Hand-over note after the visit to the packing hall

The customer runs its own palletizing lines in two shifts and pays for every repair. It needs a floor-standing, four-axis palletizing robot arm to lift sacks, cartons and whole layers from a conveyor onto pallets. We should plan for 600 arms a year.

- **Load:** 300 kg including the gripper, up to 1.2 x 1.0 m in plan. It must stay level throughout.
- **Reach:** 3,143 mm from the turning axis. With the pallet's centre 1.9 m out, the tool face must work from 300 mm to 1.5 m above the floor.
- **Movement:** pallets stand all round, so the arm needs a full turn. The load itself must also turn through at least 360°. A 90° swing with full load at full reach may take 2 s. It must return to a place within 1 mm.
- **Gripper:** theirs, with an ISO 9409-1-160-6-M10 face. It needs two 10 mm air lines, 24 V and eight signals at the wrist.
- **Supply:** 200 V three-phase from a separate control cabinet, which isn't part of this job.
- **Surroundings:** a dusty indoor hall, inside a fenced cell. Motors, connectors and gear spaces must meet IP54.
- **Moving it:** cells are shifted between halls by fork truck or crane, through a door 2.2 m high. The arm may weigh 2,000 kg at most.
- **Upkeep:** their own fitters do the repairs. They want to change a motor without dismantling the arm, and to grease every joint from outside. The arm must still know its position after a weekend without power, and throughout any upkeep that this calls for.
- **Mishaps:** if the control fails, the arm must be stopped mechanically at the ends of its travel. Some damage is acceptable then, if their fitters can put it right.

**Design reasoning**

**Keeping 300 kg level**

The load only ever turns about a vertical axis, so I need four driven axes: turret (J1), shoulder (J2), elbow (J3) and flange (J4). The wrist could be levelled by a fifth motor, but that puts another drive at the far end and lets a control fault tip the load. I use two parallelograms instead. A rear link holds a triangular plate at the elbow at a fixed angle to the turret, and a top rod carries that angle on to the wrist.

The lower arm is 1,220 mm between axes and the forearm 1,300 mm. The shoulder lies 390 mm ahead of J1 and 600 mm up, and the flange 255 mm ahead of the wrist pivot. With the elbow open to 165°, the two arms span 2,498 mm, and 390 + 2,498 + 255 gives the 3,143 mm. With the lower arm upright and the forearm 10° up, the tool face is 600 + 1,220 + 226 - 312 = 1,734 mm high, about 1.9 m out.

The linkages must stay clear of their dead points. At the ends of J2's travel the rear link keeps a lever of at least 599 x sin 17.9° = 184 mm. The top rod keeps 600 x sin 20° = 205 mm. The load's offset of 255 mm makes 750 N m, so at rest it puts at most 3.7 kN into the top rod.

**Where the elbow's drive goes**

J3 could be driven from the shoulder through a push rod. That takes some 93 kg of motor and reducer off the elbow, but it needs another linkage and a second large reducer beside J2's. I put the drive at the elbow and accept 93 x 9.81 x 1.22 = 1.1 kN m more at J2.

With the forearm level, J3 holds 300 x 9.81 x 1.3 = 3,830 N m of load and about 1,150 N m of wrist. The forearm adds roughly 380, which makes 5,360 N m. The motor gives 30 N m at stall, and 30 x 236 x 0.8 = 5,660 N m; the reducer is rated at 5,600. That margin decides the forearm's material. In iron the same walls would weigh 2.6 times as much and take J3 past its rating, so it is a hollow casting in aluminium A356 with 13 mm walls.

J3's torque returns to the turret through the rear link. At the 14 kN m peak and the shortest lever, the link pulls 14 / 0.184 = 76 kN. It runs 487 mm to the side of the elbow bearings, so they see a tilting moment of 37 kN m. A second cheek on the lower arm would share this, but it would stand where the reducer drives the forearm. The forearm's hub therefore turns in one deep ear on the far side, in two taper roller bearings of 240 x 320 x 42 mm, back to back. The ear meets the arm's end wall with a 45 mm radius, because the link's pull bends it most there.

**Holding up the shoulder**

With the lower arm level, J2 carries about 725 kg at the elbow, or 8.7 kN m, and 1.4 kN m of its own weight. That is 10 kN m against a 5.6 kN m drive. A counterweight 0.6 m behind the shoulder that gave 6.2 kN m would weigh over a tonne and break the 2,000 kg limit. A gas cylinder is compact, but it loses pressure and gives the fitters another thing to charge.

I choose steel springs in a swinging drum. Three nested springs total about 100 N/mm. Their rod pulls on a pin 180 mm from J2, which is at dead centre when the arm is upright. With the arm level they are compressed 352 mm, and 35 kN x 0.176 m = 6.2 kN m. J2 is left with about 4 kN m when loaded and almost nothing when empty. The coils are wound left, right and left so that they can't catch.

**A full turn with the lines inside**

J1's motor is 316 mm long. Hung under the base, it would raise the whole arm and take up clearance at the door. It stands in the turret and drives a hollow cycloidal reducer through a 26-tooth pinion and a 94-tooth centre gear. Gear play of 0.2 mm at the 141 mm pitch radius, divided by the reducer's 55, is only 0.08 mm at full reach.

Rated torque is 4,770 N m and peak 11,930. The load alone has 300 x 3.143² = 2,960 kg m² about J1; with arm and rotor I estimate 5,700. Reaching 85°/s (1.48 rad/s) then takes 0.7 s, and a 90° swing 90 / 85 + 0.7 = 1.8 s.

Eleven lines rise through an 88 mm tube on J1's axis. Between their grips they have 0.95 m, so half a turn twists them 190° a metre. An outside loop would be quicker to fit, but it would sweep round the base and wear. J3's cables go on in a conduit along the rear link. The flange drive's cables, the air and the signals run inside both arms.

A fixed stop would cost part of the full turn, so J1's stop is a lever that swings aside by 32° each way. It is mild steel. Its 64 x 25 mm neck yields at 225 x 25 x 64² / 4 = 5.8 kN m. The loaded arm and the rotor bring 5,700 x 1.48² / 2 = 6.2 kJ, so it has to bend through about a radian. On top of the 32° that lays it flat, and the turret's dog runs on over it. The lever needs a stronger neck, which takes up the blow while it still stands in the way; its size, and the load on its pin, its brackets and the dog, have to be worked out with J1's motor still pushing at its peak. The fitters then replace it. J2 and J3 meet polyurethane buffers 3° past their travel.

J4 has a smaller hollow reducer: 490 N m rated, 1,225 peak. A full layer has 300 x (1.2² + 1.0²) / 12 = 61 kg m², so peak torque gives it at most 20 rad/s².

**Making 600 a year**

The large pieces carry bearing seats, ribs and hollow rooms together. Weldments would need many fitted plates and stress relief before boring, so I use sand castings, with 1.2° of draft and 3 mm of stock on machined faces. The base is cast iron, as its weight loads no axis. Turret, lower arm, plate and links are ductile iron, for strength under shock; wrist frame and J4 housing are A356. Windows in the arms support the cores and let the sand out. Link pins are turned from heat-treated 42CrMo4 and ground. Gears are hobbed from 16MnCr5 and case-hardened. Covers are laser-cut sheet. Motors, reducers, bearings and seals are bought.

**Assembly and repair**

The order is base and J1 reducer, turret, lower arm with J2, and the balancer as a closed unit. Forearm, J3 and plate follow, then the rear link, the wrist, the top rod and J4, and last the plugs, the cable clamps and the remaining covers. The main motors are alike. J2's and J3's come off outward with four screws, and the input gear passes the 94 mm hole behind the flange. The brake is in the motor, so the arm must be propped first. Unpinning the balancer needs the arm upright and a 5 mm spacer under the rod's eye, which then holds back 15 kN.

**Check against the brief**

- Load and reach: reach met, 3,143 mm; 300 kg not shown yet. J3 is the tight axis: it has 240 N m in hand, which 19 kg more at the wrist would use up, and the wrist's and forearm's weights are estimates. They have to be worked out from the model. At full speed its motor sustains only 13 N m, or 2,450 N m at the joint, so full-load lifts use the peak rating and the controller paces them by motor heat. That heat has to be worked out for the customer's cycle, and two-shift output tested.
- Level load: met by the linkages' geometry; sag under load is to be tested.
- Working height: met. At 300 mm the forearm points 56° down, of the 126° it has, and the top is 1,734 mm.
- Turning: met at J1, with 360°. The flange has 540° without an end stop; that the one it needs leaves the full 360° must still be shown.
- Swing: 1.8 s calculated, to be tested. Return within 1 mm: to be tested.
- Gripper face: met. The outside is turned to the standard's 200 mm, so that a gripper can centre on it as well as in the 100 mm bore. Air, 24 V, signals and 200 V supply: met, by two 10 mm lines, a 19-pole socket and 200 V motors.
- IP54: motors, plugs and gear rooms are sealed, to be tested. The hollow arms have open windows and aren't covered.
- Mass: met, under 2,000 kg. My link estimates add up to 1,724 kg, and the specification carries that; lift by it until one is weighed.
- Door: met, 1,907 mm high with the arm leaning back 39.5°, which leaves 293 mm under 2.2 m for the truck's lift.
- Fork truck or crane: provided for, balance to be tested. Four fork pockets are fitted. The near pair ends 160 mm short of J1's axis, and a driver could tip the arm on it alone, so a far pair is screwed on as well. All four stay on for every fork truck, and the forks must reach through both pairs. That takes 445 + 420 = 865 mm from the far side, where the panel's sockets stand out, and 661 + 420 = 1,081 mm from the near side, where J3's motor does. For a crane, four M24 eyebolts are to come with the arm, but aren't in the model yet. Their DIN 580 rings need 45 mm to turn in and the pockets leave 35, so all four pockets come off first. The slings' way past J2's motor is to be tried.
- Motor changes: met for J2 and J3. J4's is met too: it lifts out with the top rod in place. J1's lifts upward; its way out past the balancer is to be tried.
- Greasing: partly missed. The far shoulder bearing is sealed for life. The driven joints and the link ends have nipples outside. J1's gear room opens only inside the turret, so a 6 mm pipe leads its grease in from a nipple on the turret's far wall. The balancer's rod bush has graphite plugs and no nipple. Will the customer accept these two? If not, the bearing must be an open one between seals, and each needs a nipple.
- Position memory: D cells feed the encoders, and a capacitor bridges 0.47 F x 2.6 V / 1 mA = 20 minutes for a change. Weekend storage is to be tested.
- End stops: fitted on J1, J2 and J3, but J1's won't hold until its lever is strengthened, and the lever needs a crash test. J2's and J3's aren't shown to hold: at 90°/s the 725 kg at the elbow bring J2's 60 x 30 mm buffer 725 x (1.22 x 1.57)² / 2 = 1.3 kJ. Buffers, studs and seats must be worked out, with the motors still pushing. Missed at J4, which has no mechanical stop; it needs a swinging one like J1's, which leaves little more than 360° of its 540°. Only 15 mm lies between J4's housing and the gripper's face, so the stop's place has to be worked out. The model below has neither the stronger J1 stop nor a stop at J4, and mustn't be released without them.
- Production at 600 a year: not costed.
- Life in two shifts: not shown; reducers and bearings must be calculated for it.

Four weak spots remain. The rear link's inner bearings may see about 100 kN in hard braking, against 122 kN static. That is thin for a shock: the load must be worked out, and the bearings enlarged if it stands. The springs reach about 615 MPa, so they are ground, peened and preset; their fatigue life is still to be calculated. The wrist bearing seats are bored from opposite sides, so their alignment needs checking. The balancer drum's rear rim may hold a casting void; it carries little load, but its feeding must be settled with the foundry.

design.py (build123d, millimetres) builds the pieces and their assembly, and ends with product, the parts list, where each made piece names the folder of its shop programs. Its other words: bodies: what moves as one, the first standing still; joins: how the copies of a body hold; joints: a tree, each at 0 in the pose drawn; stops: copies that meet at the end of a range; loops: pins that close a linkage; couples: gears, screws, belts and cables; followers: pushed along until they touch; springs: their two ends; cables: drawn only; order: each copy with the way it comes from, and how far; show: about six seconds of the product at work; stands: false if it is held, hung or bolted down; mounted: what a wall, door or bench holds; pushed: stays until it is moved on; carries: the load of its use; yearly: how many are made in a year; spec: the ratings, loads, sizes and flows of such a product; drives: what moves each axis; tools: tool points with their payload; unit: two parts of one bought reducer or screw. Part 1 of 5:

FILE: design.py
"""Four-axis palletizing robot: 300 kg payload, 3,143 mm reach.

The links are drawn lying on their side: x along the link, y up, z across the robot toward the motor ("near") side.
"""
import functools
import math
from collections import defaultdict
from contextlib import contextmanager
from typing import NamedTuple

from build123d import *


# ---------------------------------------------------------------- axes
SHOULDER = (390, 600)  # J2, ahead of J1 and above the floor
ARM_LENGTH, FOREARM_LENGTH = 1220, 1300
ARM_LEAN = 39.5  # back from upright, as it stands; the forearm is level
ARM_BACK, ARM_FORWARD, FOREARM_UP, FOREARM_DOWN = 44, 100, 10, 126  # travel of J2 from upright and of J3 from level
REAR = (-530, 280)  # the rear link's pivots, from J2 and from J3
FRONT = (520, 300)  # the top rod's pivots, from J3 and from the wrist pivot
TOOL = (255, -312)  # the middle of the tool face, from the wrist pivot
TRUNNION = (-475, 600)  # the balancer swings here
CRANK = (0, 180)  # the balancer's pin on the lower arm
LINK_PIVOT = (SHOULDER[0] + REAR[0], SHOULDER[1] + REAR[1])

# ---------------------------------------------------------------- shop sizes
DRAFT = math.tan(math.radians(1.2))
STOCK = 3  # left on a casting wherever it is machined
SLIP, RUN, PILOT_PLAY = 0.08, 0.1, 0.03  # clearance of a located fit, a running fit and a gear's or a reducer's pilot (H7/h6, gauged), taken off the shaft
TIGHT, SNUG, SLIDE = 0.03, 0.02, 0.02  # bearing seats: a pressed outer ring's is smaller, a thin one's less so, and a sliding inner ring's shaft is smaller
FLOAT = 1  # room along the shaft for a bearing that is not to be loaded that way
BUSH_PRESS, DOWEL_PRESS = 0.06, 0.01  # a bush and a dowel are sold so much larger than their seats
DOWEL_PLAY, DOWEL_LAND, DOWEL_FLANK = 0.1, 2, 30  # a dowel's diamond head: so much under its hole, the width of its two lands, the slope of its flanks
CORD, SQUEEZED, RING_ROOM = 3, 2.4, 4.5  # every O-ring's cord, the gap that squeezes it by a fifth, and the room that it bulges into
LEAD = 1  # lead-in chamfer of seats and spigots
TOOLING_HOLE = 9  # holds a casting down on the machine table


class Thread(NamedTuple):
    pitch: float
    clearance: float
    head: float
    key: float
    counterbore: float


METRIC = {3: Thread(0.5, 3.4, 5.5, 2.5, 6.5), 4: Thread(0.7, 4.5, 7, 3, 8), 5: Thread(0.8, 5.5, 8.5, 4, 10), 6: Thread(1, 6.6, 10, 5, 11),
          8: Thread(1.25, 9, 13, 6, 15),
          10: Thread(1.5, 11, 16, 8, 18), 12: Thread(1.75, 13.5, 18, 10, 20), 16: Thread(2, 17.5, 24, 14, 26), 20: Thread(2.5, 22, 30, 17, 33)}  # ISO 4762 and ISO 273


# ---------------------------------------------------------------- bought units
class Motor(NamedTuple):
    """An AC servo motor with brake and absolute encoder; z = 0 is its flange face."""
    square: float
    flange: float
    body: float
    cover: float
    encoder: tuple  # across, high, across its top
    hood: tuple  # over the encoder's plug: from and to a radius, wide, high, its tunnel's width; none on a small motor
    inside: tuple  # where the stator and the brake end
    socket: float  # the level of the power socket
    pilot: float
    circle: float
    screw: int
    shaft: tuple  # diameter, length
    collar: tuple  # diameter, length
    key: tuple  # width, height, length
    end_screw: int
    bearing: tuple  # outside diameter, width
    plug: tuple  # diameter, stand-out
    stall: float  # N m that it gives without rest


MAIN_MOTOR = Motor(174, 18, 210, 70, (92, 36, 80), (58, 86, 58, 33, 28), (152, 240), 238, 114.3, 200, 12, (35, 56), (40, 13), (10, 8, 32), 8, (80, 18), (40, 70), 30)
WRIST_MOTOR = Motor(104, 11, 142, 14, (64, 20, 64), (), (88, 137), 124, 95, 115, 8, (19, 42), (25, 10), (6, 6, 22), 5, (52, 15), (22, 26), 6)
PILOT_HIGH, MOTOR_NECK = 3, 94  # a motor's pilot; the cast hole under a main motor


class Reducer(NamedTuple):
    """A cycloidal reducer with its own main bearings; z = 0 is the seat of its case flange, +z the motor side."""
    flange: tuple  # diameter, from, to
    body: tuple  # diameter, from, to
    pilot: tuple  # diameter, from, to
    bore: float
    carrier: tuple  # diameter, from, to
    output: tuple  # diameter, from, to
    centre: float
    case_screws: tuple  # thread, circle, count
    output_screws: tuple  # thread, circle, count, first angle, angle between two
    ratio: float
    rated: float  # N m
    dowel: tuple  # diameter, length
    play: float = PILOT_PLAY  # of its pilots


ARM_REDUCER = Reducer((370, 0, 30), (328, -65, 0), (300, 30, 38), 280, (240, -66, 52), (250, -80, -66), 58, (12, 345, 24), (16, 190, 16, 0, 22.5), 236, 5600,
                      (12, 40))
BASE_REDUCER = Reducer((560, 0, 100), (480, -10, 0), (480, 100, 103), 460, (410, -6, 104), (490, 104, 120), 163, (12, 520, 24), (16, 390, 18, 95.5, 18), 55,
                       4900, (12, 40), RUN)  # its output screws leave a gap for J1's pinion
WRIST_REDUCER = Reducer((222, -27, 0), (182, -30, -27), (182, 0, 40), 164, (140, -31, 36), (150, -42, -31), 89, (8, 204, 8), (10, 128, 6, 0, 60), 32.5, 490,
                        (8, 20))
BASE_INPUT = (160, 114, 58, 124, 143, 6)  # hollow input gear: outside, bore, from, to, screw circle, thread
WRIST_INPUT = (86, 58, 0, 62, 76, 4)
WHEEL_COLLAR = 3  # reaches over the input gear
RING_SINK, BASE_SINK, CARRIER_SINK = 13, 14, 18  # the heads of the reducers' screws lie this deep
SPRING_WASHER = (17, 24, 2.3)  # hardened and conical, under each M16 output screw of J1, J2 and J3; drawn as it lies, pressed flat
OUTPUT_RINGS, OUTPUT_CIRCLE = (160, 236), 216  # an arm reducer's output face: its O-rings, and between them the circle of its dowel and its grease way
GREASE_PORT, GREASE_WAY, OUTLET_ANGLE = (10, 1, 8), 6, 191.25  # a port's thread, pitch and depth; the drilling behind it; where J2's and J3's grease leaves
WRIST_INLET = (157.5, 9)  # J4's grease enters through the reducer's case: angle, height over its seat
CLAMP_RING = 20  # thickness


class Taper(NamedTuple):
    """A taper roller bearing; the cup's back lies on z = 0."""
    name: str
    bore: float
    od: float
    width: float
    cone: float
    cup: float
    track: tuple  # radii of the cup's raceway


class Pivot(NamedTuple):
    """A link end: two taper roller bearings back to back on a flanged pin. z = 0 is the face that the pin stands out of."""
    bearing: Taper
    stack: tuple  # where the bearing pair starts and ends, and where the pin ends
    seal: tuple  # shaft, outside, width; the shaft's shoulder backs the inner cone
    seat: float
    flange: tuple  # diameter, thickness
    flange_screws: tuple  # thread, circle, count
    cap: tuple  # diameter, thickness
    cap_screws: tuple
    nut: tuple  # outside, width, pitch
    eye: float
    ports: tuple  # the angle of the grease ports, and their levels before and behind the bearing pair


HEAVY = Pivot(Taper("33110", 50, 85, 26, 26, 20, (33.6, 39.1)), (12, 68, 80), (60, 82, 7), 57, (100, 10), (8, 80, 6), (112, 11), (5, 99, 12), (70, 11, 1.5), 66,
              (285, 15, 65))
LIGHT = Pivot(Taper("32006", 30, 55, 17, 17, 13, (22, 25.7)), (15, 63, 75), (40, 52, 7), 50, (90, 10), (6, 62, 6), (85, 7), (5, 70, 6), (45, 9, 1.5), 45,
              (90, 15, 62))
EYE_GAP, EYE_WIDTH = 4, 70
PORT_BOSS = 24  # radius of the swelling that gives the rear link's grease outlets their wall
WRIST_BEARING, WRIST_SEAL, WRIST_NUT = Taper("32212", 60, 110, 29.75, 28, 24, (44.6, 51)), (90, 110, 12), (80, 13, 2)
ELBOW_BEARING, ELBOW_SEAL = Taper("T4EB240", 240, 320, 42, 39, 30, (147.2, 156.4)), (280, 320, 15)  # a pair, back to back; 815 kN static each
HUB_BORE, HUB_SCREWS, RETAINER = 200, (8, 220, 32), (16, 2, 180)  # the forearm's hub; its retainer's thickness, step and bore
SHOULDER_BEARING = (80, 140, 26)  # 6216
BASE_GEAR_BEARING, WRIST_GEAR_BEARING = (100, 125, 13), (50, 65, 7)
BASE_SEAL, TOOL_SEAL = (95, 120, 12), (47, 72, 8)
BUSH = (45, 53, 20, 66, 3)  # flanged bronze bush: bore, outside, length, flange, its thickness
EYE_BUSH = (45, 53, 36, 66, 3)  # two of them in the rod's eye, which swings furthest
ROD_BUSH = (60, 70, 80, 82, 5)
LANES = {"J1 power": (22, 16, 14), "J1 encoder": (6, 20, 7), "J2 power": (6, -21, 14), "J2 encoder": (19, -19, 7), "J3 power": (-14, -20, 14),
         "J3 encoder": (-26, -11, 7), "J4 power": (-11, -5, 10),
         "J4 encoder": (5.5, 5, 7), "tool signals": (-5.5, 5, 9), "air 1": (11, -5, 10), "air 2": (0, -5, 10)}  # each line's place in the harness, and its diameter
HARNESS_GRIP = 8  # thickness
CONDUIT = 36
CLAMP, CLAMP_SINK = (84, 30, 26, 62), 4.5  # conduit clamp: long, wide, height of a half, screws apart
BRACKET = (132, 30, 8)  # its flat bracket
BRACKET_HOLES = (-76, -52)  # where the bracket is screwed down, from the conduit


class Gears(NamedTuple):
    module: float
    wheel: int
    pinion: int
    face: float

    @property
    def centres(self):
        return self.module * (self.wheel + self.pinion) / 2


BASE_GEARS, WRIST_GEARS, BACKLASH = Gears(3, 94, 26, 22), Gears(2, 74, 22, 14), 0.1

# ---------------------------------------------------------------- base; an outline is a row of circles (x, y, r) with a belt round them, and r < 0 is a hollow curve
BASE_REAR, BASE_FRONT, BASE_SIDE, BASE_HIGH, BASE_WALL, FOOT = -415, 345, 415, 62, 13, 3
BASE_OUTLINE = [(-395, -311, 20), (-311, -395, 20), (305, -375, 40), (305, 375, 40), (-311, 395, 20), (-395, 311, 20)]
BASE_SEAT, BASE_RING, BASE_CONE, BASE_FLOOR = 112, 292, (336, 98), (82, 96)
BASE_PADS = [(-149, -352, 122, 105, 72), (8, -335, 160, 85, 88), (189, -328, 138, 135, 76)]  # x, y, long, wide, high
BASE_FEET = [(-342, -342, 150), (322, -342, 150), (322, 342, 150), (-342, 342, 150)]
ANCHORS = [(x, side * y) for side in (-1, 1) for x, y in ((-305, 380), (-378, 298), (300, 378), (310, 290))]  # for M20 anchor bolts
# The robot is lifted on forks in four pockets, or by four M24 eyebolts in the inner anchor holes once the pockets are off.
EYEBOLTS = ANCHORS[1::2]
BASE_TOOLING = [(x, y) for x in (-246, 246) for y in (-208, 208)]
HOOD, HOOD_FROM = (330, 175), 300  # the connector housing on the far side: wide, high
POCKET, POCKET_AT, POCKET_SCREWS = (140, 120, 10, 260), (-290, 78), (-268, -238, -208, -178)  # fork pocket: wide, high, wall, long; its middle; its screws
POCKET_SCREW_HIGH, POCKET_CORNER = 43, 15
STOP_RADIUS, STOP_PIVOT, STOP_TOP, STOP_SWING = 383, 102, 240, 32  # the swinging J1 stop
STOP_PLATE, WAVE_WASHER, STOP_PIN = 25, (31, 44, 2), (30, 25)  # the pin's middle and its ends
STOP_PAD, STOP_FOOT, STOP_SCREWS = (84, 176), (160, 25), (-62, 62)  # the seat on the base; a bracket's foot, and its screws
STOP_GAP = STOP_PLATE + WAVE_WASHER[2]
LOOP_ROOM, CHANNEL = 236, (150, 74)  # under the base: the radius of the room for the harness's loop; the way to the panel, wide and high
BASE_COVER, BASE_COVER_HOLES = (8, 2), [(212, 57), (-190, 110), (-190, -110), (0, -220), (-80, 282), (80, 282)]  # its level and thickness
BASE_GRIP, BASE_GRIP_AT, BASE_GRIPS_APART = (100, 65, 60), (0, 260, 40), 16  # wide, high, its tongue's width; the middle of the harness in the first
DRAIN_AT = (322, 22.5, 90)  # J1's grease: radius, angle, height

# ---------------------------------------------------------------- turret
TURRET_SIDE, TURRET_WALL, TURRET_RIM, CHEEK_INSIDE = 280, 18, 233, 135
TURRET_OUTLINE = [(-323, 261, 14), (366, 261, 14), (386, 285, -6), (413, 305, 14), (441, 328, -14), (*SHOULDER, 235), (236, 842, -34), (*LINK_PIVOT, 68),
                  (-262, 815, -40), (-315, 705, 20)]
TURRET_WINDOW = [(-84, 718, 20), (106, 692, 20), (108, 704, 18), (-78, 797, 22)]
TURRET_RELIEF = [(-235, 305, 25), (300, 305, 25), (245, 560, -100), (120, 625, 25), (-235, 685, 25)]  # inside the near wall
FAR_WALL = [(-323, 261, 14), (366, 261, 14), (386, 285, -6), (413, 305, 14), (441, 328, -14), (482, 400, 15), (-20, 430, -60), (-200, 660, 60), (-315, 705, 20)]
FAR_CHEEK, FAR_CHEEK_FACE = [(250, 276, 16), (356, 272, 16), (376, 300, -4), (404, 316, 14), (425, 338, -5), (468, 402, 18), (*SHOULDER, 110),
                             (240, 468, -64)], 185
TRUNNION_LUG = [(-319, 263, 14), (-276, 263, 14), (-276, 706, 14), (-320, 706, 14), (-470, 870, -198), (-523, 653, 14), (*TRUNNION, 68), (-365, 390, -30)]
TURRET_RESTS = [(-245, 640), (-245, 310), (395, 350)]  # it lies on these to be machined
GUARD, GUARD_HOLES = [(-200, 338, 10), (200, 338, 10), (200, 600, 10), (90, 700, 20), (-200, 710, 10)], [(-190, 350), (0, 346), (190, 350), (-190, 500),
        (-190, 660)]  # over the far wall's notch, beside J1's motor
TROUGH_FLOOR, TURRET_DRAINS = 268, [(-300, y) for y in (-190, -150, 150, 190)] + [(345, y) for y in (-100, 0, 100, 220)]
LUG_INSIDE, LUG_FACE, TURRET_CHAMFER = 208, 250, (-336, -280)
TURRET_TROUGH = [(-338, 249), (377, 249), (377, 294), (424, 294), (424, 338), (492, 392), (478, 408), (404, 350), (404, 314), (357, 314), (357, 268),
                 (-320, 268), (-320, 380), (-338, 380)]  # floor and cross walls
DISC, DISC_LOW, DISC_HIGH, TURRET_FLOOR, GEAR_ROOM = 315, 225, 276, 288, (150, 270)
SHOULDER_RECESS, SHOULDER_SEAT, PIVOT_FACE = 208, 175, 290
BASE_MOTOR_ANGLE, BASE_MOTOR_SEAT = 68.5, 305  # the J1 motor stands in the turret, on the far side
COVER_PAD, COVER_THICK = 297, 3
GLAND_COVER, SERVICE_COVER, COVER_STEP = (-122, 346, -12, 480), (-10, 284, 168, 480), -78  # left, low, right, high; the service cover's lower step
GLAND, LEAD_NOTCH = (-56, 423), 445
TURRET_CLAMP, CLAMP_PAD = (-150, 660), 326
MOTOR_PLATE, MOTOR_BOSS, PLATE_RING, MOTOR_FACE, GREASE_ROOM = 195, 150, 57, 80, (135, 55)  # heights from the reducer's seat
GREASE_CIRCLE = 230

# ---------------------------------------------------------------- lower arm
ARM_OUTLINE = [(0, 0, 160), (330, -400, -300), (720, -700, -600), (ARM_LENGTH, 0, 217), (940, 102, 48), (690, 487, -400), (270, 237, -152), (*CRANK, 52)]
ARM_PLAN = [(-300, -105, 20), (560, -625, -500), (1010, 68, 300), (1500, -212, 20), (1500, 105, 20), (-300, 105, 20)]  # x, across
ARM_SIDE, ARM_WALL, ARM_EDGE, ARM_HUB, ARM_GAP, ARM_FORK = 125, 12, 20, 104, (-88, 55), 150
ARM_WINDOWS, WINDOW = (430, 610, 790), (130, 70)
ARM_END, ELBOW_INSIDE, ELBOW_FACE = 1025, -96, -248
EAR_ROOT = 45  # radius between the arm's end wall and the ear
ELBOW_LIP, ELBOW_ROOM = (300, -154, -162), (384, -220)  # between the two cups: bore, near and far face; the cables' room under the cover: bore, floor
NEAR_CONE, FAR_CONE = ELBOW_LIP[1] + ELBOW_BEARING.width, ELBOW_LIP[2] - ELBOW_BEARING.width
HUB_END = FAR_CONE + RETAINER[1]
CRANK_GAP, CRANK_FLANGE = 45, -108
ZERO_MARK, ZERO_MARK_AT = (44, 22, 24), (298, 201)  # long, wide, screws apart; radius and angle from the elbow

# ---------------------------------------------------------------- forearm
FOREARM_OUTLINE = [(0, 0, 175), (292, -63, -120), (FOREARM_LENGTH, 6, 102), (70, 205, 88)]
FOREARM_PLAN = [(-300, -72, 20), (1500, -72, 20), (1500, 72, 20), (700, 892, -800), (230, -665, 800), (-300, 115, 20)]  # x, across
FOREARM_WALL, FOREARM_EDGE, FOREARM_BOSS, FOREARM_ROOF, FOREARM_TIP = 13, 20, (170, 194), 148, (70, 100)
FOREARM_TOP, FOREARM_SLOPE = (0, 304.5), 8.55  # the top face starts here and falls toward the wrist
TOP_WINDOWS, UNDER_WINDOWS = (680, 960), (450, 880)
GROMMET, GROMMET_AT, FOREARM_FAR = (56, 44, 68), (1105, 35), -92  # the wrist's cables leave on the far side: hole, bore, lip
HATCH, HATCHES, HATCH_HIGH, TOP_PADS = (190, 140), (360, 1205), 5, (135, 1080)
NAME_PAD, NAME_PAD_AT = (370, 46), (855, 60)
TOP_PAD_HIGH, NAME_PAD_HIGH = 7, 2.5
ELBOW_OFFSET = 90  # J3's reducer lies this much nearer than J2's

# ---------------------------------------------------------------- stops of J2 and J3
OVERRUN, FOLD = 3, 36  # a buffer is met so far beyond the travel; the least angle between the two arms
SHOULDER_BUFFER, ELBOW_BUFFER = (60, 30, 12, 20), (50, 25, 10, 18)  # diameter, height, thread, stud
SHOULDER_STOP_Z = 88
ELBOW_DOG, ELBOW_STOP = (40, 178, 245, 44, 232), (212, 207)  # the forearm's dog: angle, from and to a radius, wide, top; its buffers' radius and level
PLATE_LUGS = (1, ELBOW_DOG[0] + FOREARM_UP + OVERRUN), (-1, ELBOW_DOG[0] - FOREARM_DOWN - OVERRUN)  # on the triangular plate: the dog's side, and its angle there
LUG_STRIKE = ELBOW_DOG[3] / 2 + ELBOW_BUFFER[1]  # from the dog's middle to a lug's face

# ---------------------------------------------------------------- triangular plate and links
PLATE_OUTLINE = [(*REAR, 64), (-42, -188, 60), (8, 0, 241), (*FRONT, 66), (-30, 1329, -1096)]
PLATE_BACK, PLATE_FRONT, PLATE_WEB, PLATE_HUB, PLATE_EYE = 236, 287, (256, 266), 204, (240, 302)
PLATE_RIB = (130, 20)  # upright, between the hub and the upper rim: its place and its width
PLATE_POCKETS = [[(-276, 230, 14), (-292, 186, 14), (-160, 112, 16), (PLATE_RIB[0] - PLATE_RIB[1] / 2 - 14, 112, 14),
                  (PLATE_RIB[0] - PLATE_RIB[1] / 2 - 14, 211, 14), (-30, 1329, -1111)],
                 [(PLATE_RIB[0] + PLATE_RIB[1] / 2 + 14, 218, 14), (PLATE_RIB[0] + PLATE_RIB[1] / 2 + 14, 125, 14), (366, 259, 20), (-30, 1329, -1111)],
                 [(-420, 160, 14), (-42, -188, 45), (8, 0, 226), (484, 212, 14), (460, 230, 14), (15, 105, -125), (-400, 176, 14)]]
PLATE_CLAMP, PLATE_CLAMP_TURN, PIN_RECESS = (-352, 222), 52, 112
PLATE_BLOCK, PLATE_BLOCK_AT = (60, 40, 324), (-308, 186)  # beside the clamp, and square to it: long, wide, top
PLATE_EARS, PLATE_EAR = ((-298, 248), (-394, 160)), (14, 290)  # tapped for the user's cable bracket: radius, top
LINK_OUTLINE = [(0, 0, HEAVY.eye), (ARM_LENGTH / 2, -1020, -1120), (ARM_LENGTH, 0, HEAVY.eye), (1128, 206, 24), (92, 206, 24)]
LINK_POCKET = [(108, 190, 24), (78, 96, 24), (128, 52, 24), (ARM_LENGTH / 2, -1020, -1144), (1092, 52, 24), (1142, 96, 24), (1112, 190, 24)]  # on its far side
LINK_FACE, LINK_WEB, LINK_CLAMPS = 360, 10, ((360, 186), (900, 186))
LINK_HOLE, LINK_HOLES = 40, [(x, 155) for x in (275, ARM_LENGTH - 275)]  # for slings
ROD_SECTION, ROD_WEB, ROD_FLANGE, ROD_RIBS = (50, 38), 10, 9, (157, 1148)

# ---------------------------------------------------------------- wrist
WRIST_OUTLINE = [(0, 0, 130), (60, -95, 90), (432, -150, 35), (780, -60, -305), (*FRONT, 48)]
WRIST_WINDOW = [(122, -116, 14), (346, -96, 36), (414, 180, 55), (128, 122, 13), (0, 0, -136)]
WRIST_EAR = [(0, 0, 130), (60, -95, 90), (430, -150, 35), (447, -72, 20), (185, -2, -50)]
WRIST_HUB, WRIST_INSIDE, WRIST_NEAR, WRIST_FAR, WRIST_BOSS, HORN_FACE = 108, 128, 165, -150, (124, 174), 162
WRIST_UNDER, WRIST_DECK, WRIST_FLOOR = -185, -158, -130
WRIST_FRONT = [(446, -180), (464, -180), (472, -30), (545, 240), (523, 240), (450, -26)]  # the front wall, from the side
WRIST_BRACE, WRIST_BRACE_HOLE = [(-146, -190), (132, -190), (132, 240), (100, 240), (-146, -56)], [(-78, -90, 22), (78, -90, 22), (82, 124, 18)]  # across, up
WRIST_PADS = [((107, 155), (149, 174)), ((105, -157), (146, -157))]
WRIST_COVER, WRIST_RECESSES, SHAFT_FLANGE, SHAFT_SEAT = 125, (154, 120), (150, 12), 150
HOUSING, HOUSING_LOW, HOUSING_FLANGE, HOUSING_SEAT = 135, -297, (184, 326, 42), -245
HOUSING_SCREWS = [(x, side * 149) for side in (-1, 1) for x in (-72, -24, 24, 72)]
HOUSING_WASHER = (10.5, 20, 2)  # hardened, under each of those screws; it lies flush in a spot face
HOUSING_PILOT, HOUSING_DOWEL = (200, 5), (0, 149)  # the frame's spigot: diameter, height
HOUSING_RING, TOOL_RING = 255, 98  # bores of the O-rings over the housing and over the tool flange
AIR_PORTS, SIGNAL_PORT, PIPE_THREAD = ((215, -108), (255, -108)), (305, -108), (13.16, 1.337)  # the tool's lines end in the far ear; R 1/4 to ISO 7
TOOL_FLANGE, TOOL_PILOT, TOOL_CIRCLE, TOOL_DOWEL = (200, 13), (100, 8), 160, 15  # ISO 9409-1-160-6-M10

# ---------------------------------------------------------------- balancer; lengths from the trunnions toward the arm
DRUM_REAR, DRUM_STEP, DRUM_FRONT, DRUM_NOSE, DRUM_WALL = (-236, 195), (52, 189), (428, 175), (545, 54), 10
DRUM_FLAT, DRUM_BORE, SPRING_SEAT = 186, 165, 410
DRUM_EYE = (218, -190)  # the boss for an M12 eyebolt: its height, and its place along the drum
PISTON, ROD_D, ROD_THREAD, ROD_EYE = (320, 25, 34), 60, (36, 2, 44), (48, 78, 130)  # piston: diameter, hub, depth; eye: radius, width, shank
PISTON_WASHER = (21, 70, 12)
ROD_LENGTH = 847  # from the piston's face to the pin
SPRINGS, SPRING_FREE = {"Outer": (320, 30, 6.5), "Middle": (250, 24, 9), "Inner": (192, 18, 12.5)}, 750  # outside diameter, wire, active coils
SEAT_STEP, SEAT_PLAY = 8, 2  # each spring has a step of its own: the piston's centres its inside, and the drum's its outside
SEAT_LEVELS = {size: k * SEAT_STEP for k, size in enumerate(SPRINGS)}  # from the outer spring's seat
PISTON_SEAT = -len(SPRINGS) * SEAT_STEP
TRUNNION_FLANGE, TRUNNION_SEAT, TRUNNION_SCREWS = (110, 10), 60, (6, 90, 12)

# ---------------------------------------------------------------- connector panel
PANEL, SOCKETS, SOCKET = (326, 165), ((-108, -5), (-56, -5)), (43, 113, 35, 82, 32, 103)  # socket of size 16 B: flange, cut-out and screws, each wide and high
BATTERY_AT, BATTERY_CASE, CELL = (84, -5), (92, 76, 68), (33, 60, 34.6)  # flange, body, depth; a D cell to IEC 60086, and its bay
AIR_FITTINGS, BOARD_AT, BOARD, BOARD_HOLES, STANDOFF = ((-12, -50), (20, -50)), (2, 28), (60, 56, 1.6), (52, 48), 8


# ================================================================ sketching
def polar(radius, degrees, about=(0, 0)):
    return about[0] + radius * math.cos(math.radians(degrees)), about[1] + radius * math.sin(math.radians(degrees))


def belt(circles, grow=0.0, z=0.0):
    """The outline of tangents and arcs that runs anticlockwise round the circles."""
    normals = [math.degrees(math.atan2(b[1] - a[1], b[0] - a[0]) - math.acos((a[2] - b[2]) / math.dist(a[:2], b[:2])))
               for a, b in zip(circles, circles[1:] + circles[:1])]
    edges = []
    for k, (x, y, r) in enumerate(circles):
        come, leave, after = normals[k - 1], normals[k], circles[(k + 1) % len(circles)]
        sweep = (leave - come) % 360 if r > 0 else -((come - leave) % 360)
        arc = [Vector(*polar(r + grow, come + sweep * t, (x, y)), z) for t in (0, 0.5, 1)]
        edges += [Edge.make_three_point_arc(*arc), Edge.make_line(arc[2], Vector(*polar(after[2] + grow, leave, after), z))]
    return Wire(edges)


def oblong(x, y, long, wide, r):
    return [(x + i * (long / 2 - r), y + j * (wide / 2 - r), r) for i, j in ((-1, -1), (1, -1), (1, 1), (-1, 1))]


def oval(x, y, long, wide):
    return [(x + i * (long - wide) / 2, y, wide / 2) for i in (-1, 1)]


def slab(circles, z0, z1, widest=None, edges=(0, 0), grow=0.0):
    """A cast wall from z0 to z1, with draft away from its widest level and a radius on its lower and upper edge."""
    widest = z0 if widest is None else widest
    solid = Solid.make_loft([belt(circles, grow - abs(z - widest) * DRAFT, z) for z in sorted({z0, widest, z1})], ruled=True)
    for radius, z in zip(edges, (z0, z1)):
        if radius:
            solid = solid.fillet(radius, [e for e in solid.edges() if abs(e.position_at(0).Z - z) + abs(e.position_at(1).Z - z) < 1e-4])
    return solid


def prism(outline, z0, z1):
    """A straight extrusion of an outline of circles or of corners."""
    wire = belt(outline, 0, z0) if len(outline[0]) == 3 else Wire.make_polygon([(x, y, z0) for x, y in outline])
    return Solid.extrude(Face(wire), (0, 0, z1 - z0))


def spun(*points):
    """A solid of revolution about z, from its section's corners (radius, z); a third number rounds that corner."""
    face = Face(Wire.make_polygon([(p[0], p[1], 0) for p in points]))
    for p in points:
        if len(p) == 3:
            face = face.fillet_2d(p[2], [face.vertices().sort_by_distance((p[0], p[1], 0))[0]])
    return Solid.revolve(face.rotate(Axis.X, 90), 360, Axis.Z)


def disc(d, z0, z1, bore=0):
    return spun((bore / 2, z0), (d / 2, z0), (d / 2, z1), (bore / 2, z1))


def boss(radius, z0, z1, edge=0):
    """A round cast boss that stands from z0 to z1, with draft."""
    return spun((0, z0), (radius + abs(z1 - z0) * DRAFT, z0), (radius, z1, edge)[:3 if edge else 2], (0, z1))


def creases(solid):
    """The edges at which two faces meet at more than 30 degrees."""
    faces = defaultdict(list)
    for face in solid.faces():
        for edge in face.edges():
            faces[edge].append(face)
    return [e for e, pair in faces.items() if len(pair) == 2 and pair[0].normal_at(e @ 0.5).dot(pair[1].normal_at(e @ 0.5)) < 0.87]


def limb(outline, plan, edge, wall=0.0):
    """An arm's body: its side outline, drafted from the middle, cut to its plan and rounded along all edges. With wall, the room inside."""
    across = Solid.extrude(Face(belt(plan, -wall, -600)), (0, 0, 1200)).rotate(Axis.X, 90)
    body = (slab(outline, -260, 260, 0, grow=-wall) & across).solid()
    return body.fillet(edge - wall, creases(body))


def toothed(module, teeth):
    """The face of an involute spur gear of 20 degrees, with a tooth on +x; its roots are those that a hob leaves."""
    pitch, pressure = module * teeth / 2, math.radians(20)
    base, root, tip = pitch * math.cos(pressure), pitch - 1.25 * module, pitch + module
    involute = lambda a: math.tan(a) - a
    half = lambda r: math.degrees((math.pi * module / 2 - BACKLASH) / (2 * pitch) + involute(pressure) - involute(math.acos(min(base / r, 1))))
    start = max(base, pitch - module)
    radii = [start + (tip - start) * t for t in (0, 0.1, 0.3, 0.6, 1)]
    foot = min(half(start) + math.degrees(0.12 * module / root), 175 / teeth)
    edges = []
    for middle in (360 * k / teeth for k in range(teeth)):
        flanks = [[Vector(*polar(r, middle + side * half(r))) for r in radii] for side in (-1, 1)]
        feet = [Vector(*polar(root, middle + a)) for a in (-foot, foot, 180 / teeth, 360 / teeth - foot)]
        edges += [Edge.make_line(feet[0], flanks[0][0]), Edge.make_spline(flanks[0]),
                  Edge.make_three_point_arc(flanks[0][-1], Vector(*polar(tip, middle)), flanks[1][-1]),
                  Edge.make_spline(flanks[1][::-1]), Edge.make_line(flanks[1][0], feet[1]), Edge.make_three_point_arc(*feet[1:])]
    return Face(Wire(edges))


# ================================================================ faces and hole patterns: z points out of the metal
def near(z, at=(0, 0)):
    return Pos(at[0], at[1], z)


def far(z, at=(0, 0)):
    return Pos(at[0], at[1], z) * Rot(180, 0, 0)


def above(y, x=0):
    return Pos(x, y, 0) * Rot(-90, 0, 0)


def below(y, x=0):
    return Pos(x, y, 0) * Rot(90, 0, 0)


def ring(face, circle, count, start=0.0):
    return [face * Pos(*polar(circle / 2, start + 360 * k / count)) for k in range(count)]


def spots(face, points):
    return [face * Pos(x, y) for x, y in points]


def corners(x, y, long, wide):
    return [(x + i * long / 2, y + j * wide / 2) for i in (-1, 1) for j in (-1, 1)]


def lifted(places, z):
    return [place * Pos(0, 0, z) for place in places]


# ================================================================ machined features: each is cut from the piece in hand, and noted for its programs
FEATURES = []


def machined(kind, places, cutter, **sizes):
    FEATURES.append(dict(kind=kind, places=places, **sizes))
    add([cutter.moved(place) for place in places], mode=Mode.SUBTRACT)


def skim(face, d, hole=0, spigot=0, high=STOCK + 1):
    """A round face, from d in to a hole or to a spigot that is left standing."""
    machined("skim", [face], disc(d, 0, high, spigot), d=d, hole=hole, spigot=spigot, high=high)


def skim_pad(face, long, wide):
    machined("pad", [face], prism(oblong(0, 0, long, wide, 10), 0, STOCK + 1), long=long, wide=wide, high=STOCK + 1)


def bore(face, d, depth, hole=0, cored=True, fit=True):
    """A seat with its lead-in. hole: what is already open through its floor; cored: the casting has it, less the stock."""
    lead = LEAD if fit else 0
    mouth = [(d / 2, -lead), (d / 2 + lead, 0)] if fit else []
    machined("bore", [face], spun((0, -depth), (d / 2, -depth), *mouth, (d / 2 + lead, 1), (0, 1)), d=d, depth=depth, hole=hole, cored=cored, fit=fit)


def face_groove(face, ring_bore):
    """An O-ring of that bore lies against its outer wall."""
    d = ring_bore + 2 * CORD - RING_ROOM
    machined("groove", [face], disc(d + RING_ROOM, -SQUEEZED, 1, d - RING_ROOM), d=d, wide=RING_ROOM, depth=SQUEEZED)


def drill_point(d, depth):
    return [(d / 2, -depth), (0, -depth - 0.3 * d)]


def drilled(places, d, depth, reamed=False, holds=False):
    """holds: the hole also holds the piece down on the machine table."""
    machined("drill", places, spun((0, 1), (d / 2, 1), *drill_point(d, depth)), d=d, depth=depth, reamed=reamed, holds=holds)


def counterbored(places, d, depth):
    machined("counterbore", places, disc(d, -depth, 1), d=d, depth=depth)


def screw_holes(places, m, depth, sink=0):
    drilled(places, METRIC[m].clearance, depth)
    if sink:
        counterbored(places, METRIC[m].counterbore, sink)


def tapped(places, m, depth, through=False, holds=False, pitch=None, drill_on=0):
    """A thread of that depth; the tap drill runs on beyond it, or to the depth drill_on."""
    pitch = pitch or METRIC[m].pitch
    pilot, depth = round(m - pitch + 0.001, 1), depth + 2.5 * pitch * through
    drill = drill_on or depth + 2 * pitch
    machined("tap", places, spun((0, 1), (m / 2, 1), (m / 2, -depth), (pilot / 2, -depth), *drill_point(pilot, drill)), m=m, pitch=pitch, d=pilot, thread=depth,
             depth=drill, holds=holds)


def back_bore(places, d, depth, hole, cutter, fit=True):
    """A seat that is cut from behind, by a disc cutter (diameter, width, neck) that comes through the hole."""
    machined("back", [place * far(-depth) for place in places], disc(d, -depth - 1, 0), d=d, depth=depth, hole=hole, disc=cutter, fit=fit)


def dowel_holes(places, dowel):
    drilled(places, dowel[0], dowel[1] / 2 + 2, reamed=True)


def grease_port(places, reach, way=GREASE_WAY):
    """For a nipple or a plug with a taper thread; the drilling goes on to that depth."""
    m, pitch, depth = GREASE_PORT
    tapped(places, m, depth, pitch=pitch)
    drilled(places, way, reach)


def grease_outlet(output, port):
    """From an arm reducer's output face to a port in the hub that it drives."""
    drilled([output * Pos(*polar(OUTPUT_CIRCLE / 2, OUTLET_ANGLE))], GREASE_WAY, output.position.Z - port.position.Z + GREASE_WAY / 2)
    grease_port([port], math.hypot(port.position.X, port.position.Y) - OUTPUT_CIRCLE / 2 + GREASE_WAY / 2)


def stepped(steps, way, lead):
    """The corners along a row of (diameter, from, to), with every outer corner chamfered. way: 1 outside, -1 in a bore."""
    points = []
    for k, (d, z0, z1) in enumerate(steps):
        for z, other, along in ((z0, k - 1, 1), (z1, k + 1, -1)):
            step = way * (d - steps[other][0]) / 2 if 0 <= other < len(steps) else 9
            size = min(lead, step / 2)
            points += [(d / 2 - way * size, z), (d / 2, z + along * size)][::along] if step > 0 and d else [(d / 2, z)]
    return points


def turned(outside, inside=None, lead=0.5):
    """A turned body from its steps (diameter, from, to), in rising z."""
    inside = inside or [(0, outside[0][1], outside[-1][2])]
    FEATURES.append(dict(kind="turn", outside=outside, inside=inside, lead=lead))
    add(spun(*stepped(outside, 1, lead), *stepped(inside, -1, lead)[::-1]))


def centre_hole(face):
    """For the tailstock and the grinder's centre."""
    add(spun((0, 0), (2.3, 0), (0, -4)).moved(face), mode=Mode.SUBTRACT)


def relieved_thread(d, pitch, start, end):
    """An outside thread from its relief groove at start to the shaft's end."""
    FEATURES.append(dict(kind="thread", d=d, pitch=pitch, start=start, end=end, groove=(d - 1.6 * pitch, 2 * pitch)))
    add(disc(d, start, start + 2 * pitch, d - 1.6 * pitch).fuse(disc(d + 1, start, start + 2 * pitch, d - 1)), mode=Mode.SUBTRACT)


# ================================================================ shared faces and patterns
def motor_holes(face, motor):
    return ring(face, motor.circle, 4, 45)


def case_holes(face, reducer):
    return ring(face, *reducer.case_screws[1:])


def output_holes(face, reducer):
    _, circle, count, first, between = reducer.output_screws
    return spots(face, [polar(circle / 2, first + between * k) for k in range(count)])


def dowel_place(face, circle, angle):
    """Its x points away from the pilot."""
    return [face * Rot(0, 0, angle) * Pos(circle / 2, 0)]


def case_dowel(seat, reducer):
    """Half way between two screws."""
    return dowel_place(seat, reducer.case_screws[1], 180 / reducer.case_screws[2])


def output_dowels(face, reducer):
    """The face's z points to the motor side."""
    _, circle, _, first, between = reducer.output_screws
    return dowel_place(face, OUTPUT_CIRCLE, 90 + between / 2) if reducer is ARM_REDUCER else dowel_place(face, circle, first + between / 2)


def flipped(places):
    return [place * far(0) for place in places]


def radial(face, radius, angle, z):
    """A place on a round outside."""
    return face * Rot(0, 0, angle) * Pos(radius, 0, z) * Rot(0, 90, 0)


def flank(a, b, along):
    """A place on the belt's straight run from circle a to circle b."""
    normal = math.degrees(math.atan2(b[1] - a[1], b[0] - a[0]) - math.acos((a[2] - b[2]) / math.dist(a[:2], b[:2])))
    return Pos(*polar(a[2], normal, a)) * Rot(0, 0, normal - 90) * above(0, -along)


def under(seat, wide):
    """The two corners of a seat of that width, seen from the side."""
    return [tuple((seat * Pos(side * wide / 2, 0)).position)[:2] for side in (1, -1)]


def ring_screws(face):
    """They hold J3's clamp ring to the reducer's case."""
    return ring(face, ARM_REDUCER.case_screws[1], 2, 97.5)


def pin_holes(face, pivot):
    """On the back of the wall that a pivot's pin stands out of."""
    return ring(face * far(-pivot.seat), *pivot.flange_screws[1:])


def cap_holes(face, pivot):
    return ring(face * near(EYE_GAP + EYE_WIDTH), *pivot.cap_screws[1:])


def eye_ports(face, pivot):
    return [radial(face, pivot.eye, pivot.ports[0], z) for z in pivot.ports[1:]]


def bracket_holes(face):
    return spots(face, [(x, 0) for x in BRACKET_HOLES])


def clamp_holes(face):
    return ring(face, CLAMP[3], 2)


def cover_holes(left, low, right, high):
    return corners((left + right) / 2, (low + high) / 2, right - left - 24, high - low - 28)


BASE_MOTOR_AT = polar(BASE_GEARS.centres, BASE_MOTOR_ANGLE)
BASE_MOTOR_FACE = above(BASE_MOTOR_SEAT) * Pos(*BASE_MOTOR_AT)
CARRIER_TOP = BASE_SEAT + BASE_REDUCER.output[2]
TURRET_SCREW_SEAT = TURRET_FLOOR - 2
TURRET_FLOOR_HOLES = output_holes(above(TURRET_SCREW_SEAT), BASE_REDUCER)
UNDER_MOTOR = [p for p in TURRET_FLOOR_HOLES if (p.position - BASE_MOTOR_FACE.position).length < 100]
BASE_TUBE = (88, 80, 110, 148, 134)  # cable tube: bore, lower end, seat, flange, screw circle
WRIST_TUBE = (40, -300, 56, 86, 74)
TURRET_GREASE = spots(above(TURRET_FLOOR), [polar(115, a) for a in (180, 300)])
TURRET_INLET = far(-TURRET_SIDE, (-115, 310))  # from here a pipe leads J1's grease to the first of them
STUB = (90, 170, 12, 135)  # shoulder stub: seat, flange, its thickness, screw circle
STUB_FACE = far(-FAR_CHEEK_FACE, SHOULDER)
TRUNNION_FACES = [near(LUG_FACE, TRUNNION), far(-LUG_FACE, TRUNNION)]
TURRET_PIVOT, TURRET_CLAMP_FACE = near(PIVOT_FACE, LINK_PIVOT), near(DISC, TURRET_CLAMP) * Rot(0, 0, 180)
SERVICE_HOLES = [*cover_holes(*SERVICE_COVER), (-35, 330)]
TURRET_COVER_HOLES = spots(near(COVER_PAD), cover_holes(*GLAND_COVER) + SERVICE_HOLES)
DOG_FACE, DOG_FOOT, DOG_NOSE = below(294, 393), (244, 20), (194, 10)  # J1's dog: its seat; its foot, across and high; its nose's height and radius
DOG_SCREWS = (-106, -76, 76, 106)
DOG_HOLES = spots(DOG_FACE, [(0, y) for y in DOG_SCREWS])
PANEL_FACE = Pos(0, BASE_SIDE, HOOD[1] / 2 + FOOT) * Rot(-90, 0, 180)
PANEL_HOLES = corners(0, 0, HOOD[0] - 28, HOOD[1] - 50)
POCKET_FACES = [Pos(BASE_REAR, 0, POCKET_SCREW_HIGH) * Rot(0, -90, 0), Pos(BASE_FRONT, 0, POCKET_SCREW_HIGH) * Rot(0, 90, 0)]
POCKET_SEATS = [side * sum(POCKET_SCREWS) / len(POCKET_SCREWS) for side in (1, -1)]
STOP_FACE, STOP_CHEEKS = near(BASE_HIGH + 4, (-STOP_RADIUS, 0)), [side * (STOP_GAP + STOP_PLATE) / 2 for side in (1, -1)]
STOP_HOLES = [(x, y) for x in STOP_CHEEKS for y in STOP_SCREWS]
BASE_DRAIN = radial(Location(), *DRAIN_AT)
EARTH_FACE = near(BASE_CONE[1] - STOCK, (165, -288))

ARM_CRANK_FACE, CRANK_SCREWS = far(CRANK_FLANGE, CRANK), (6, 64, 4)
ELBOW_AXIS = (ARM_LENGTH, 0)
ELBOW_COVER_HOLES = [polar(201, 22.5 + 45 * k) for k in range(8)]
ELBOW_INLET = radial(Pos(*ELBOW_AXIS), 214, 0, sum(ELBOW_LIP[1:]) / 2)
ZERO_MARK_FACE = near(ARM_SIDE, polar(*ZERO_MARK_AT, ELBOW_AXIS)) * Rot(0, 0, ZERO_MARK_AT[1])
SHOULDER_OUTLET, ELBOW_OUTLET = radial(Location(), 159, OUTLET_ANGLE, 76), radial(Location(), 169, OUTLET_ANGLE, 172)
SHOULDER_STOPS = [Pos(*SHOULDER, SHOULDER_STOP_Z) * Rot(0, 0, angle) * flank(*run) * far(SHOULDER_BUFFER[1] - (SHOULDER_STOP_Z - 20) * DRAFT)
                  for angle, run in ((90 + ARM_BACK + OVERRUN, (ARM_OUTLINE[-1], ARM_OUTLINE[0], 0)), (90 - ARM_FORWARD - OVERRUN, (*ARM_OUTLINE[:2], 135)))]
SHOULDER_PEDESTALS = [[*under(SHOULDER_STOPS[0], 62), (326, 260), (262, 260)], [*under(SHOULDER_STOPS[1], 62), (552, 386), (422, 322), (420, 345), (478, 400)]]
DOG_FLANKS = [Rot(0, 0, ELBOW_DOG[0]) * Pos(ELBOW_STOP[0], 0, ELBOW_STOP[1]) * face for face in (above(ELBOW_DOG[3] / 2), below(-ELBOW_DOG[3] / 2))]
FOLD_SEAT = Pos(*ELBOW_AXIS) * Rot(0, 0, 180 + FOLD) * radial(Pos(*FOREARM_OUTLINE[1][:2]), -FOREARM_OUTLINE[1][2] - ELBOW_BUFFER[1] - 2, 114, 0)
TOP_FACE = Pos(*FOREARM_TOP) * Rot(0, 0, -FOREARM_SLOPE) * above(0)
HATCH_FACES = [TOP_FACE * Pos(x, 0, HATCH_HIGH) for x in HATCHES]
HATCH_HOLES = corners(0, 0, HATCH[0] - 40, HATCH[1] - 24)
TIP_AXIS, TIP_SEAT = (FOREARM_LENGTH, 0), 56
TIP_INLET = radial(Pos(*FOREARM_OUTLINE[2][:2]), FOREARM_OUTLINE[2][2], 0, 0)
PLATE_PIVOTS = near(PIVOT_FACE, REAR), far(PLATE_EYE[0], FRONT)
PLATE_CLAMP_FACE = near(CLAMP_PAD, PLATE_CLAMP) * Rot(0, 0, PLATE_CLAMP_TURN)
ELBOW_REDUCER_SEAT = SHOULDER_SEAT + ELBOW_OFFSET
LINK_CLAMP_FACES = [near(LINK_FACE, at) * Rot(0, 0, 90) for at in LINK_CLAMPS]
ROD_ENDS = far(PLATE_EYE[0]) * Rot(0, 0, 180), near(HORN_FACE, TIP_AXIS)
HORN_PIVOT = near(HORN_FACE, FRONT)
WRIST_MOTOR_FACE = above(WRIST_FLOOR, TOOL[0] + WRIST_GEARS.centres)
WRIST_COVER_HOLES, SHAFT_SCREWS = [polar(115, a) for a in (30, 150, 270)], (10, 122, 8)
WRIST_DRAINS = [(430, -95), (430, 95), (140, -100), (140, 100)]
WRIST_OUTLET, HOUSING_INLET = above(WRIST_FLOOR, TOOL[0]) * Pos(*polar(64, 225)), radial(near(HOUSING_SEAT - WRIST_UNDER), HOUSING, *WRIST_INLET)


def link_eye(face, pivot):
    """Faces, bearing seat, seal seat, cap threads and grease ports of a link's eye."""
    mouth, bearing = face * near(EYE_GAP + EYE_WIDTH), pivot.bearing
    shoulder = EYE_GAP + EYE_WIDTH - (pivot.stack[0] + bearing.width - bearing.cup)
    skim(mouth, 2 * pivot.eye + 6, pivot.seal[1] - 10)
    skim(face * far(EYE_GAP), 2 * pivot.eye + 6, pivot.seal[1] - 10)
    bore(mouth, bearing.od, shoulder, pivot.seal[1] - 2 * STOCK)
    bore(face * far(EYE_GAP), pivot.seal[1], EYE_WIDTH - shoulder + 1, pivot.seal[1])
    tapped(cap_holes(face, pivot), pivot.cap_screws[0], 12)
    grease_port(eye_ports(face, pivot), pivot.eye - pivot.seal[1] / 2 + 1)


def tooling_holes(holes, depth):
    """In line through both walls of a hollow arm: (place, near face, far face).."""
    drilled([face for at, front, back in holes for face in (near(front, at), far(back, at))], TOOLING_HOLE, depth, holds=True)


def motor_seat(face, motor, hole):
    """An O-ring lies under the pilot, and the screws' holes are blind."""
    bore(face, motor.pilot, PILOT_HIGH + SQUEEZED, hole, cored=False)
    tapped(motor_holes(face, motor), motor.screw, 16)


def tube_seal(face, tube):
    """An O-ring lies round the cable tube, under its flange."""
    bore(face, tube[2] + 2 * SQUEEZED, RING_ROOM, tube[2], cored=False)


def motor_mount(seat):
    """What J2's motor plate and J3's triangular plate have in common, from the reducer's seat up."""
    flange, pilot = ARM_REDUCER.flange, ARM_REDUCER.pilot
    skim(near(seat + MOTOR_FACE), 2 * MOTOR_BOSS + 6, MOTOR_NECK - 6)
    motor_seat(near(seat + MOTOR_FACE), MAIN_MOTOR, MOTOR_NECK - 4)
    bore(far(seat + flange[2]), pilot[0], pilot[2] - pilot[1] + SQUEEZED, 2 * GREASE_ROOM[0] - 4, cored=False)
    screw_holes(case_holes(near(seat + PLATE_RING), ARM_REDUCER), 12, PLATE_RING - flange[2] + 1, RING_SINK)
    tapped(grease_ports(seat), 10, MOTOR_FACE - GREASE_ROOM[1], through=True, holds=True, pitch=1)


def grease_ports(seat):
    return ring(near(seat + MOTOR_FACE), GREASE_CIRCLE, 2, 70)


def motor_dome(seat, radius, foot):
    """The cast ring and boss that carry a main motor, from the level foot up."""
    ring_top, top = seat + PLATE_RING, seat + MOTOR_FACE + STOCK
    return spun((0, foot), (radius + (ring_top - foot) * DRAFT, foot), (radius, ring_top, 5), (MOTOR_BOSS + 3, ring_top, 6), (MOTOR_BOSS, top, 3), (0, top))


def grease_core(seat, wide):
    """The core for the grease room and the hole under the motor, with a print at each end."""
    back, roof, neck = seat + ARM_REDUCER.flange[2] - STOCK, seat + GREASE_ROOM[1], MOTOR_NECK / 2
    return spun((0, seat - 100), (wide - 3, seat - 100), (wide, back - 8), (wide, back), (GREASE_ROOM[0], back), (GREASE_ROOM[0] - 1, roof - 4),
                (GREASE_ROOM[0] - 5, roof), (neck, roof), (neck - 1.5, roof + 60), (0, roof + 60))


def pin_core(d, z0, z1):
    """A round core for a bore of d, with a print beyond each end."""
    r = d / 2 - STOCK
    return spun((0, z0 - 30), (r - 1, z0 - 30), (r, z0), (r, z1), (r - 1, z1 + 30), (0, z1 + 30))


class Casting(NamedTuple):
    """The outside as the pattern gives it, and the cores that are set in the mould."""
    body: Part
    cores: list


def poured(casting):
    FEATURES.append(dict(kind="cast", casting=casting))
    add(casting.body)
    add(casting.cores, mode=Mode.SUBTRACT)


# ================================================================ base
BASE_SPIGOT = SQUEEZED - BASE_REDUCER.body[1]


def base_casting():
    ring_r, cone_r, cone_z = BASE_RING, *BASE_CONE
    with BuildPart() as body:
        add(slab(BASE_OUTLINE, FOOT, BASE_HIGH, edges=(0, 6)))
        add(spun((0, BASE_HIGH - 4), (cone_r + 5, BASE_HIGH - 4), (ring_r + 1, cone_z, 8), (ring_r, BASE_SEAT + STOCK), (0, BASE_SEAT + STOCK)))
        add([slab(oblong(x, y, long, wide, 12), BASE_HIGH - 8, high, edges=(0, 3)) for x, y, long, wide, high in BASE_PADS])
        add(slab(oblong(-STOP_RADIUS, 0, STOP_PAD[0] + 3, STOP_PAD[1] + 3, 10), FOOT, STOP_FACE.position.Z + STOCK))
        add(slab(oblong(DRAIN_AT[0] - 20, 0, 41, 30, 5), BASE_HIGH - 4, DRAIN_AT[2] + 13, edges=(0, 3)).rotate(Axis.Z, DRAIN_AT[1]))
        add(boss(14, BASE_HIGH - 4, cone_z).moved(Pos(EARTH_FACE.position.X, EARTH_FACE.position.Y)))
        add([boss(15, BASE_HIGH - 4, cone_z - 8).moved(Pos(x, y)) for x, y in BASE_TOOLING])
        add(slab(oblong(0, (HOOD_FROM + BASE_SIDE + 20) / 2, HOOD[0], BASE_SIDE + 20 - HOOD_FROM, 14), FOOT, HOOD[1] + FOOT, edges=(0, 10)))
        add([prism(oblong((BASE_REAR + BASE_FRONT) / 2, y, BASE_FRONT - BASE_REAR, 140, 2), FOOT, BASE_HIGH - 1) for y in POCKET_SEATS])
        add(slab(oblong(0, 3 - BASE_SIDE, 44, 14, 3), FOOT, 22, edges=(0, 2)))
        add([slab(oblong(x, y, 36, 36, 17), -STOCK, FOOT + 1, FOOT + 1) for x, y in ANCHORS])
    with BuildPart() as under:  # the hollow underside
        add(prism([(x, y, r - BASE_WALL) for x, y, r in BASE_OUTLINE], FOOT - 1, BASE_HIGH - BASE_WALL))
        add(spun((0, 20), (LOOP_ROOM, 20), (LOOP_ROOM, BASE_FLOOR[0] - 6), (LOOP_ROOM - 6, BASE_FLOOR[0]), (0, BASE_FLOOR[0])))
        add(spun((282, 20), (322, 20), (322, 52), (282, 76)))
        add(prism(oblong(0, 290, CHANNEL[0], 150, 10), 20, CHANNEL[1]))
        add(prism(oblong(0, 392, HOOD[0] - 56, 158, 10), FOOT - 1, HOOD[1] - BASE_WALL))
        add([prism(oblong(x, y, size, size, 40), 0, BASE_HIGH) for x, y, size in BASE_FEET], mode=Mode.SUBTRACT)
        add([prism(oblong(x, y, 60, 160, 12), 0, BASE_HIGH) for x in (BASE_REAR + 15, BASE_FRONT - 15) for y in POCKET_SEATS], mode=Mode.SUBTRACT)
        add(prism(oblong(-STOP_RADIUS - 2, 0, 100, STOP_PAD[1] + 14, 12), 0, BASE_HIGH), mode=Mode.SUBTRACT)
        add([prism(oblong(395, 0, 280, 12, 5), 0, BASE_FLOOR[0] + 1).rotate(Axis.Z, a) for a in (0, 52, 128, 180, 232, 270, 308)], mode=Mode.SUBTRACT)
        add([disc(28, sum(BASE_COVER), BASE_FLOOR[0] + 1).moved(Pos(*at)) for at in BASE_COVER_HOLES], mode=Mode.SUBTRACT)
        add(prism(oblong(270, 0, 150, 40, 12), DRAIN_AT[2] - 18, DRAIN_AT[2]).rotate(Axis.Z, DRAIN_AT[1]), mode=Mode.SUBTRACT)
        add(disc(22, DRAIN_AT[2] - 5, BASE_FLOOR[1] + 1).moved(Pos(*polar(212, DRAIN_AT[1]))))  # the sump's well
        add(slab(oblong(-35, 0, 560, 560, 60), -50, FOOT - 1, FOOT - 1))
        add(slab(oblong(0, BASE_SIDE + 45, HOOD[0] + 60, 80, 10), FOOT - 1, HOOD[1] + 30, grow=11) & prism(oblong(0, BASE_SIDE + 60, 600, 120, 1), -10, 300))
        add(pin_core(BASE_SEAL[1] - 8, 60, BASE_SEAT))
        seat_r, ledge_r, ledge = BASE_REDUCER.body[0] / 2 - STOCK, BASE_REDUCER.bore / 2 - 4, BASE_SEAT - BASE_SPIGOT + STOCK
        add(spun((0, BASE_FLOOR[1]), (ledge_r - 2.5, BASE_FLOOR[1]), (ledge_r - 0.5, BASE_FLOOR[1] + 2), (ledge_r, ledge), (seat_r - 0.5, ledge),
                 (seat_r, BASE_SEAT + STOCK), (seat_r - 1, BASE_SEAT + 30), (0, BASE_SEAT + 30)))
    seats = [slab(oblong(x, y, 36, 152, 4), FOOT, BASE_HIGH - 1) - body.part for x in (BASE_REAR - 14, BASE_FRONT + 14) for y in POCKET_SEATS]
    return Casting(body.part, [under.part, *seats])  # small cores make the fork pockets' seats square


def make_base():
    with BuildPart() as base:
        poured(base_casting())
        for x, y in ANCHORS:
            skim(far(0, (x, y)), 44, high=STOCK + 1)
        skim(near(BASE_SEAT), 2 * BASE_RING + 6, BASE_REDUCER.body[0] - 10)
        bore(near(BASE_SEAT), BASE_REDUCER.body[0], BASE_SPIGOT, BASE_REDUCER.bore - 12)
        skim(EARTH_FACE, 34)
        bore(near(BASE_FLOOR[1]), BASE_SEAL[1], BASE_SEAL[2], BASE_SEAL[1] - 8 - 2 * STOCK, cored=False)
        skim_pad(STOP_FACE, STOP_PAD[0] + 8, STOP_PAD[1] + 8)
        drilled(spots(near(BASE_CONE[1] - 8), BASE_TOOLING), 11, BASE_CONE[1] - 8, holds=True)
        drilled(spots(near(BASE_HIGH), ANCHORS[::2]), METRIC[20].clearance, BASE_HIGH + 1)
        tapped(spots(near(BASE_HIGH), EYEBOLTS), 24, 42, pitch=3, drill_on=BASE_HIGH + 1)
        tapped(case_holes(near(BASE_SEAT), BASE_REDUCER), 12, 28)
        dowel_holes(case_dowel(near(BASE_SEAT), BASE_REDUCER), BASE_REDUCER.dowel)
        tapped(spots(STOP_FACE, STOP_HOLES), 16, 33)
        tapped([EARTH_FACE], 12, 22)
        tapped([p for face in POCKET_FACES for p in spots(face, [(0, side * y) for y in POCKET_SCREWS for side in (1, -1)])], 12, 28)
        tapped(spots(PANEL_FACE, PANEL_HOLES), 6, 13, through=True)
        tapped([far(sum(BASE_COVER), at) for at in BASE_COVER_HOLES], 6, 12)
        grease_port([BASE_DRAIN], DRAIN_AT[0] - 215, 9)
        left, middle, right = [near(high - 2, (x + dx, y + dy)) for (x, y, _, _, high), (dx, dy) in zip(BASE_PADS, ((0, 0), (25, -5), (-12, -22)))]
        for seat, d in ((left, 66), (middle, 44), (right, 56)):  # for the zeroing fixture
            skim(seat, d)
        tapped(spots(left, corners(0, 0, 34, 34)) + ring(right, 38, 4), 8, 10)
        drilled([middle], 25, 12, reamed=True)
    return base.part


def make_fork_pocket():
    wide, high, wall, long = POCKET
    with BuildPart() as pocket:
        with BuildSketch(Plane.XZ):
            RectangleRounded(wide, high, POCKET_CORNER)
            RectangleRounded(wide - 2 * wall, high - 2 * wall, POCKET_CORNER - wall, mode=Mode.SUBTRACT)
        extrude(amount=long / 2, both=True)
        for side in (-1, 1):  # the screws pass one wall, and the key the other
            drilled(spots(Pos(side * wide / 2, 0, POCKET_SCREW_HIGH - POCKET_AT[1]) * Rot(0, side * 90, 0), [(0, y - POCKET_AT[0]) for y in POCKET_SCREWS]),
                    METRIC[12].clearance, wall + 1)
    return pocket.part
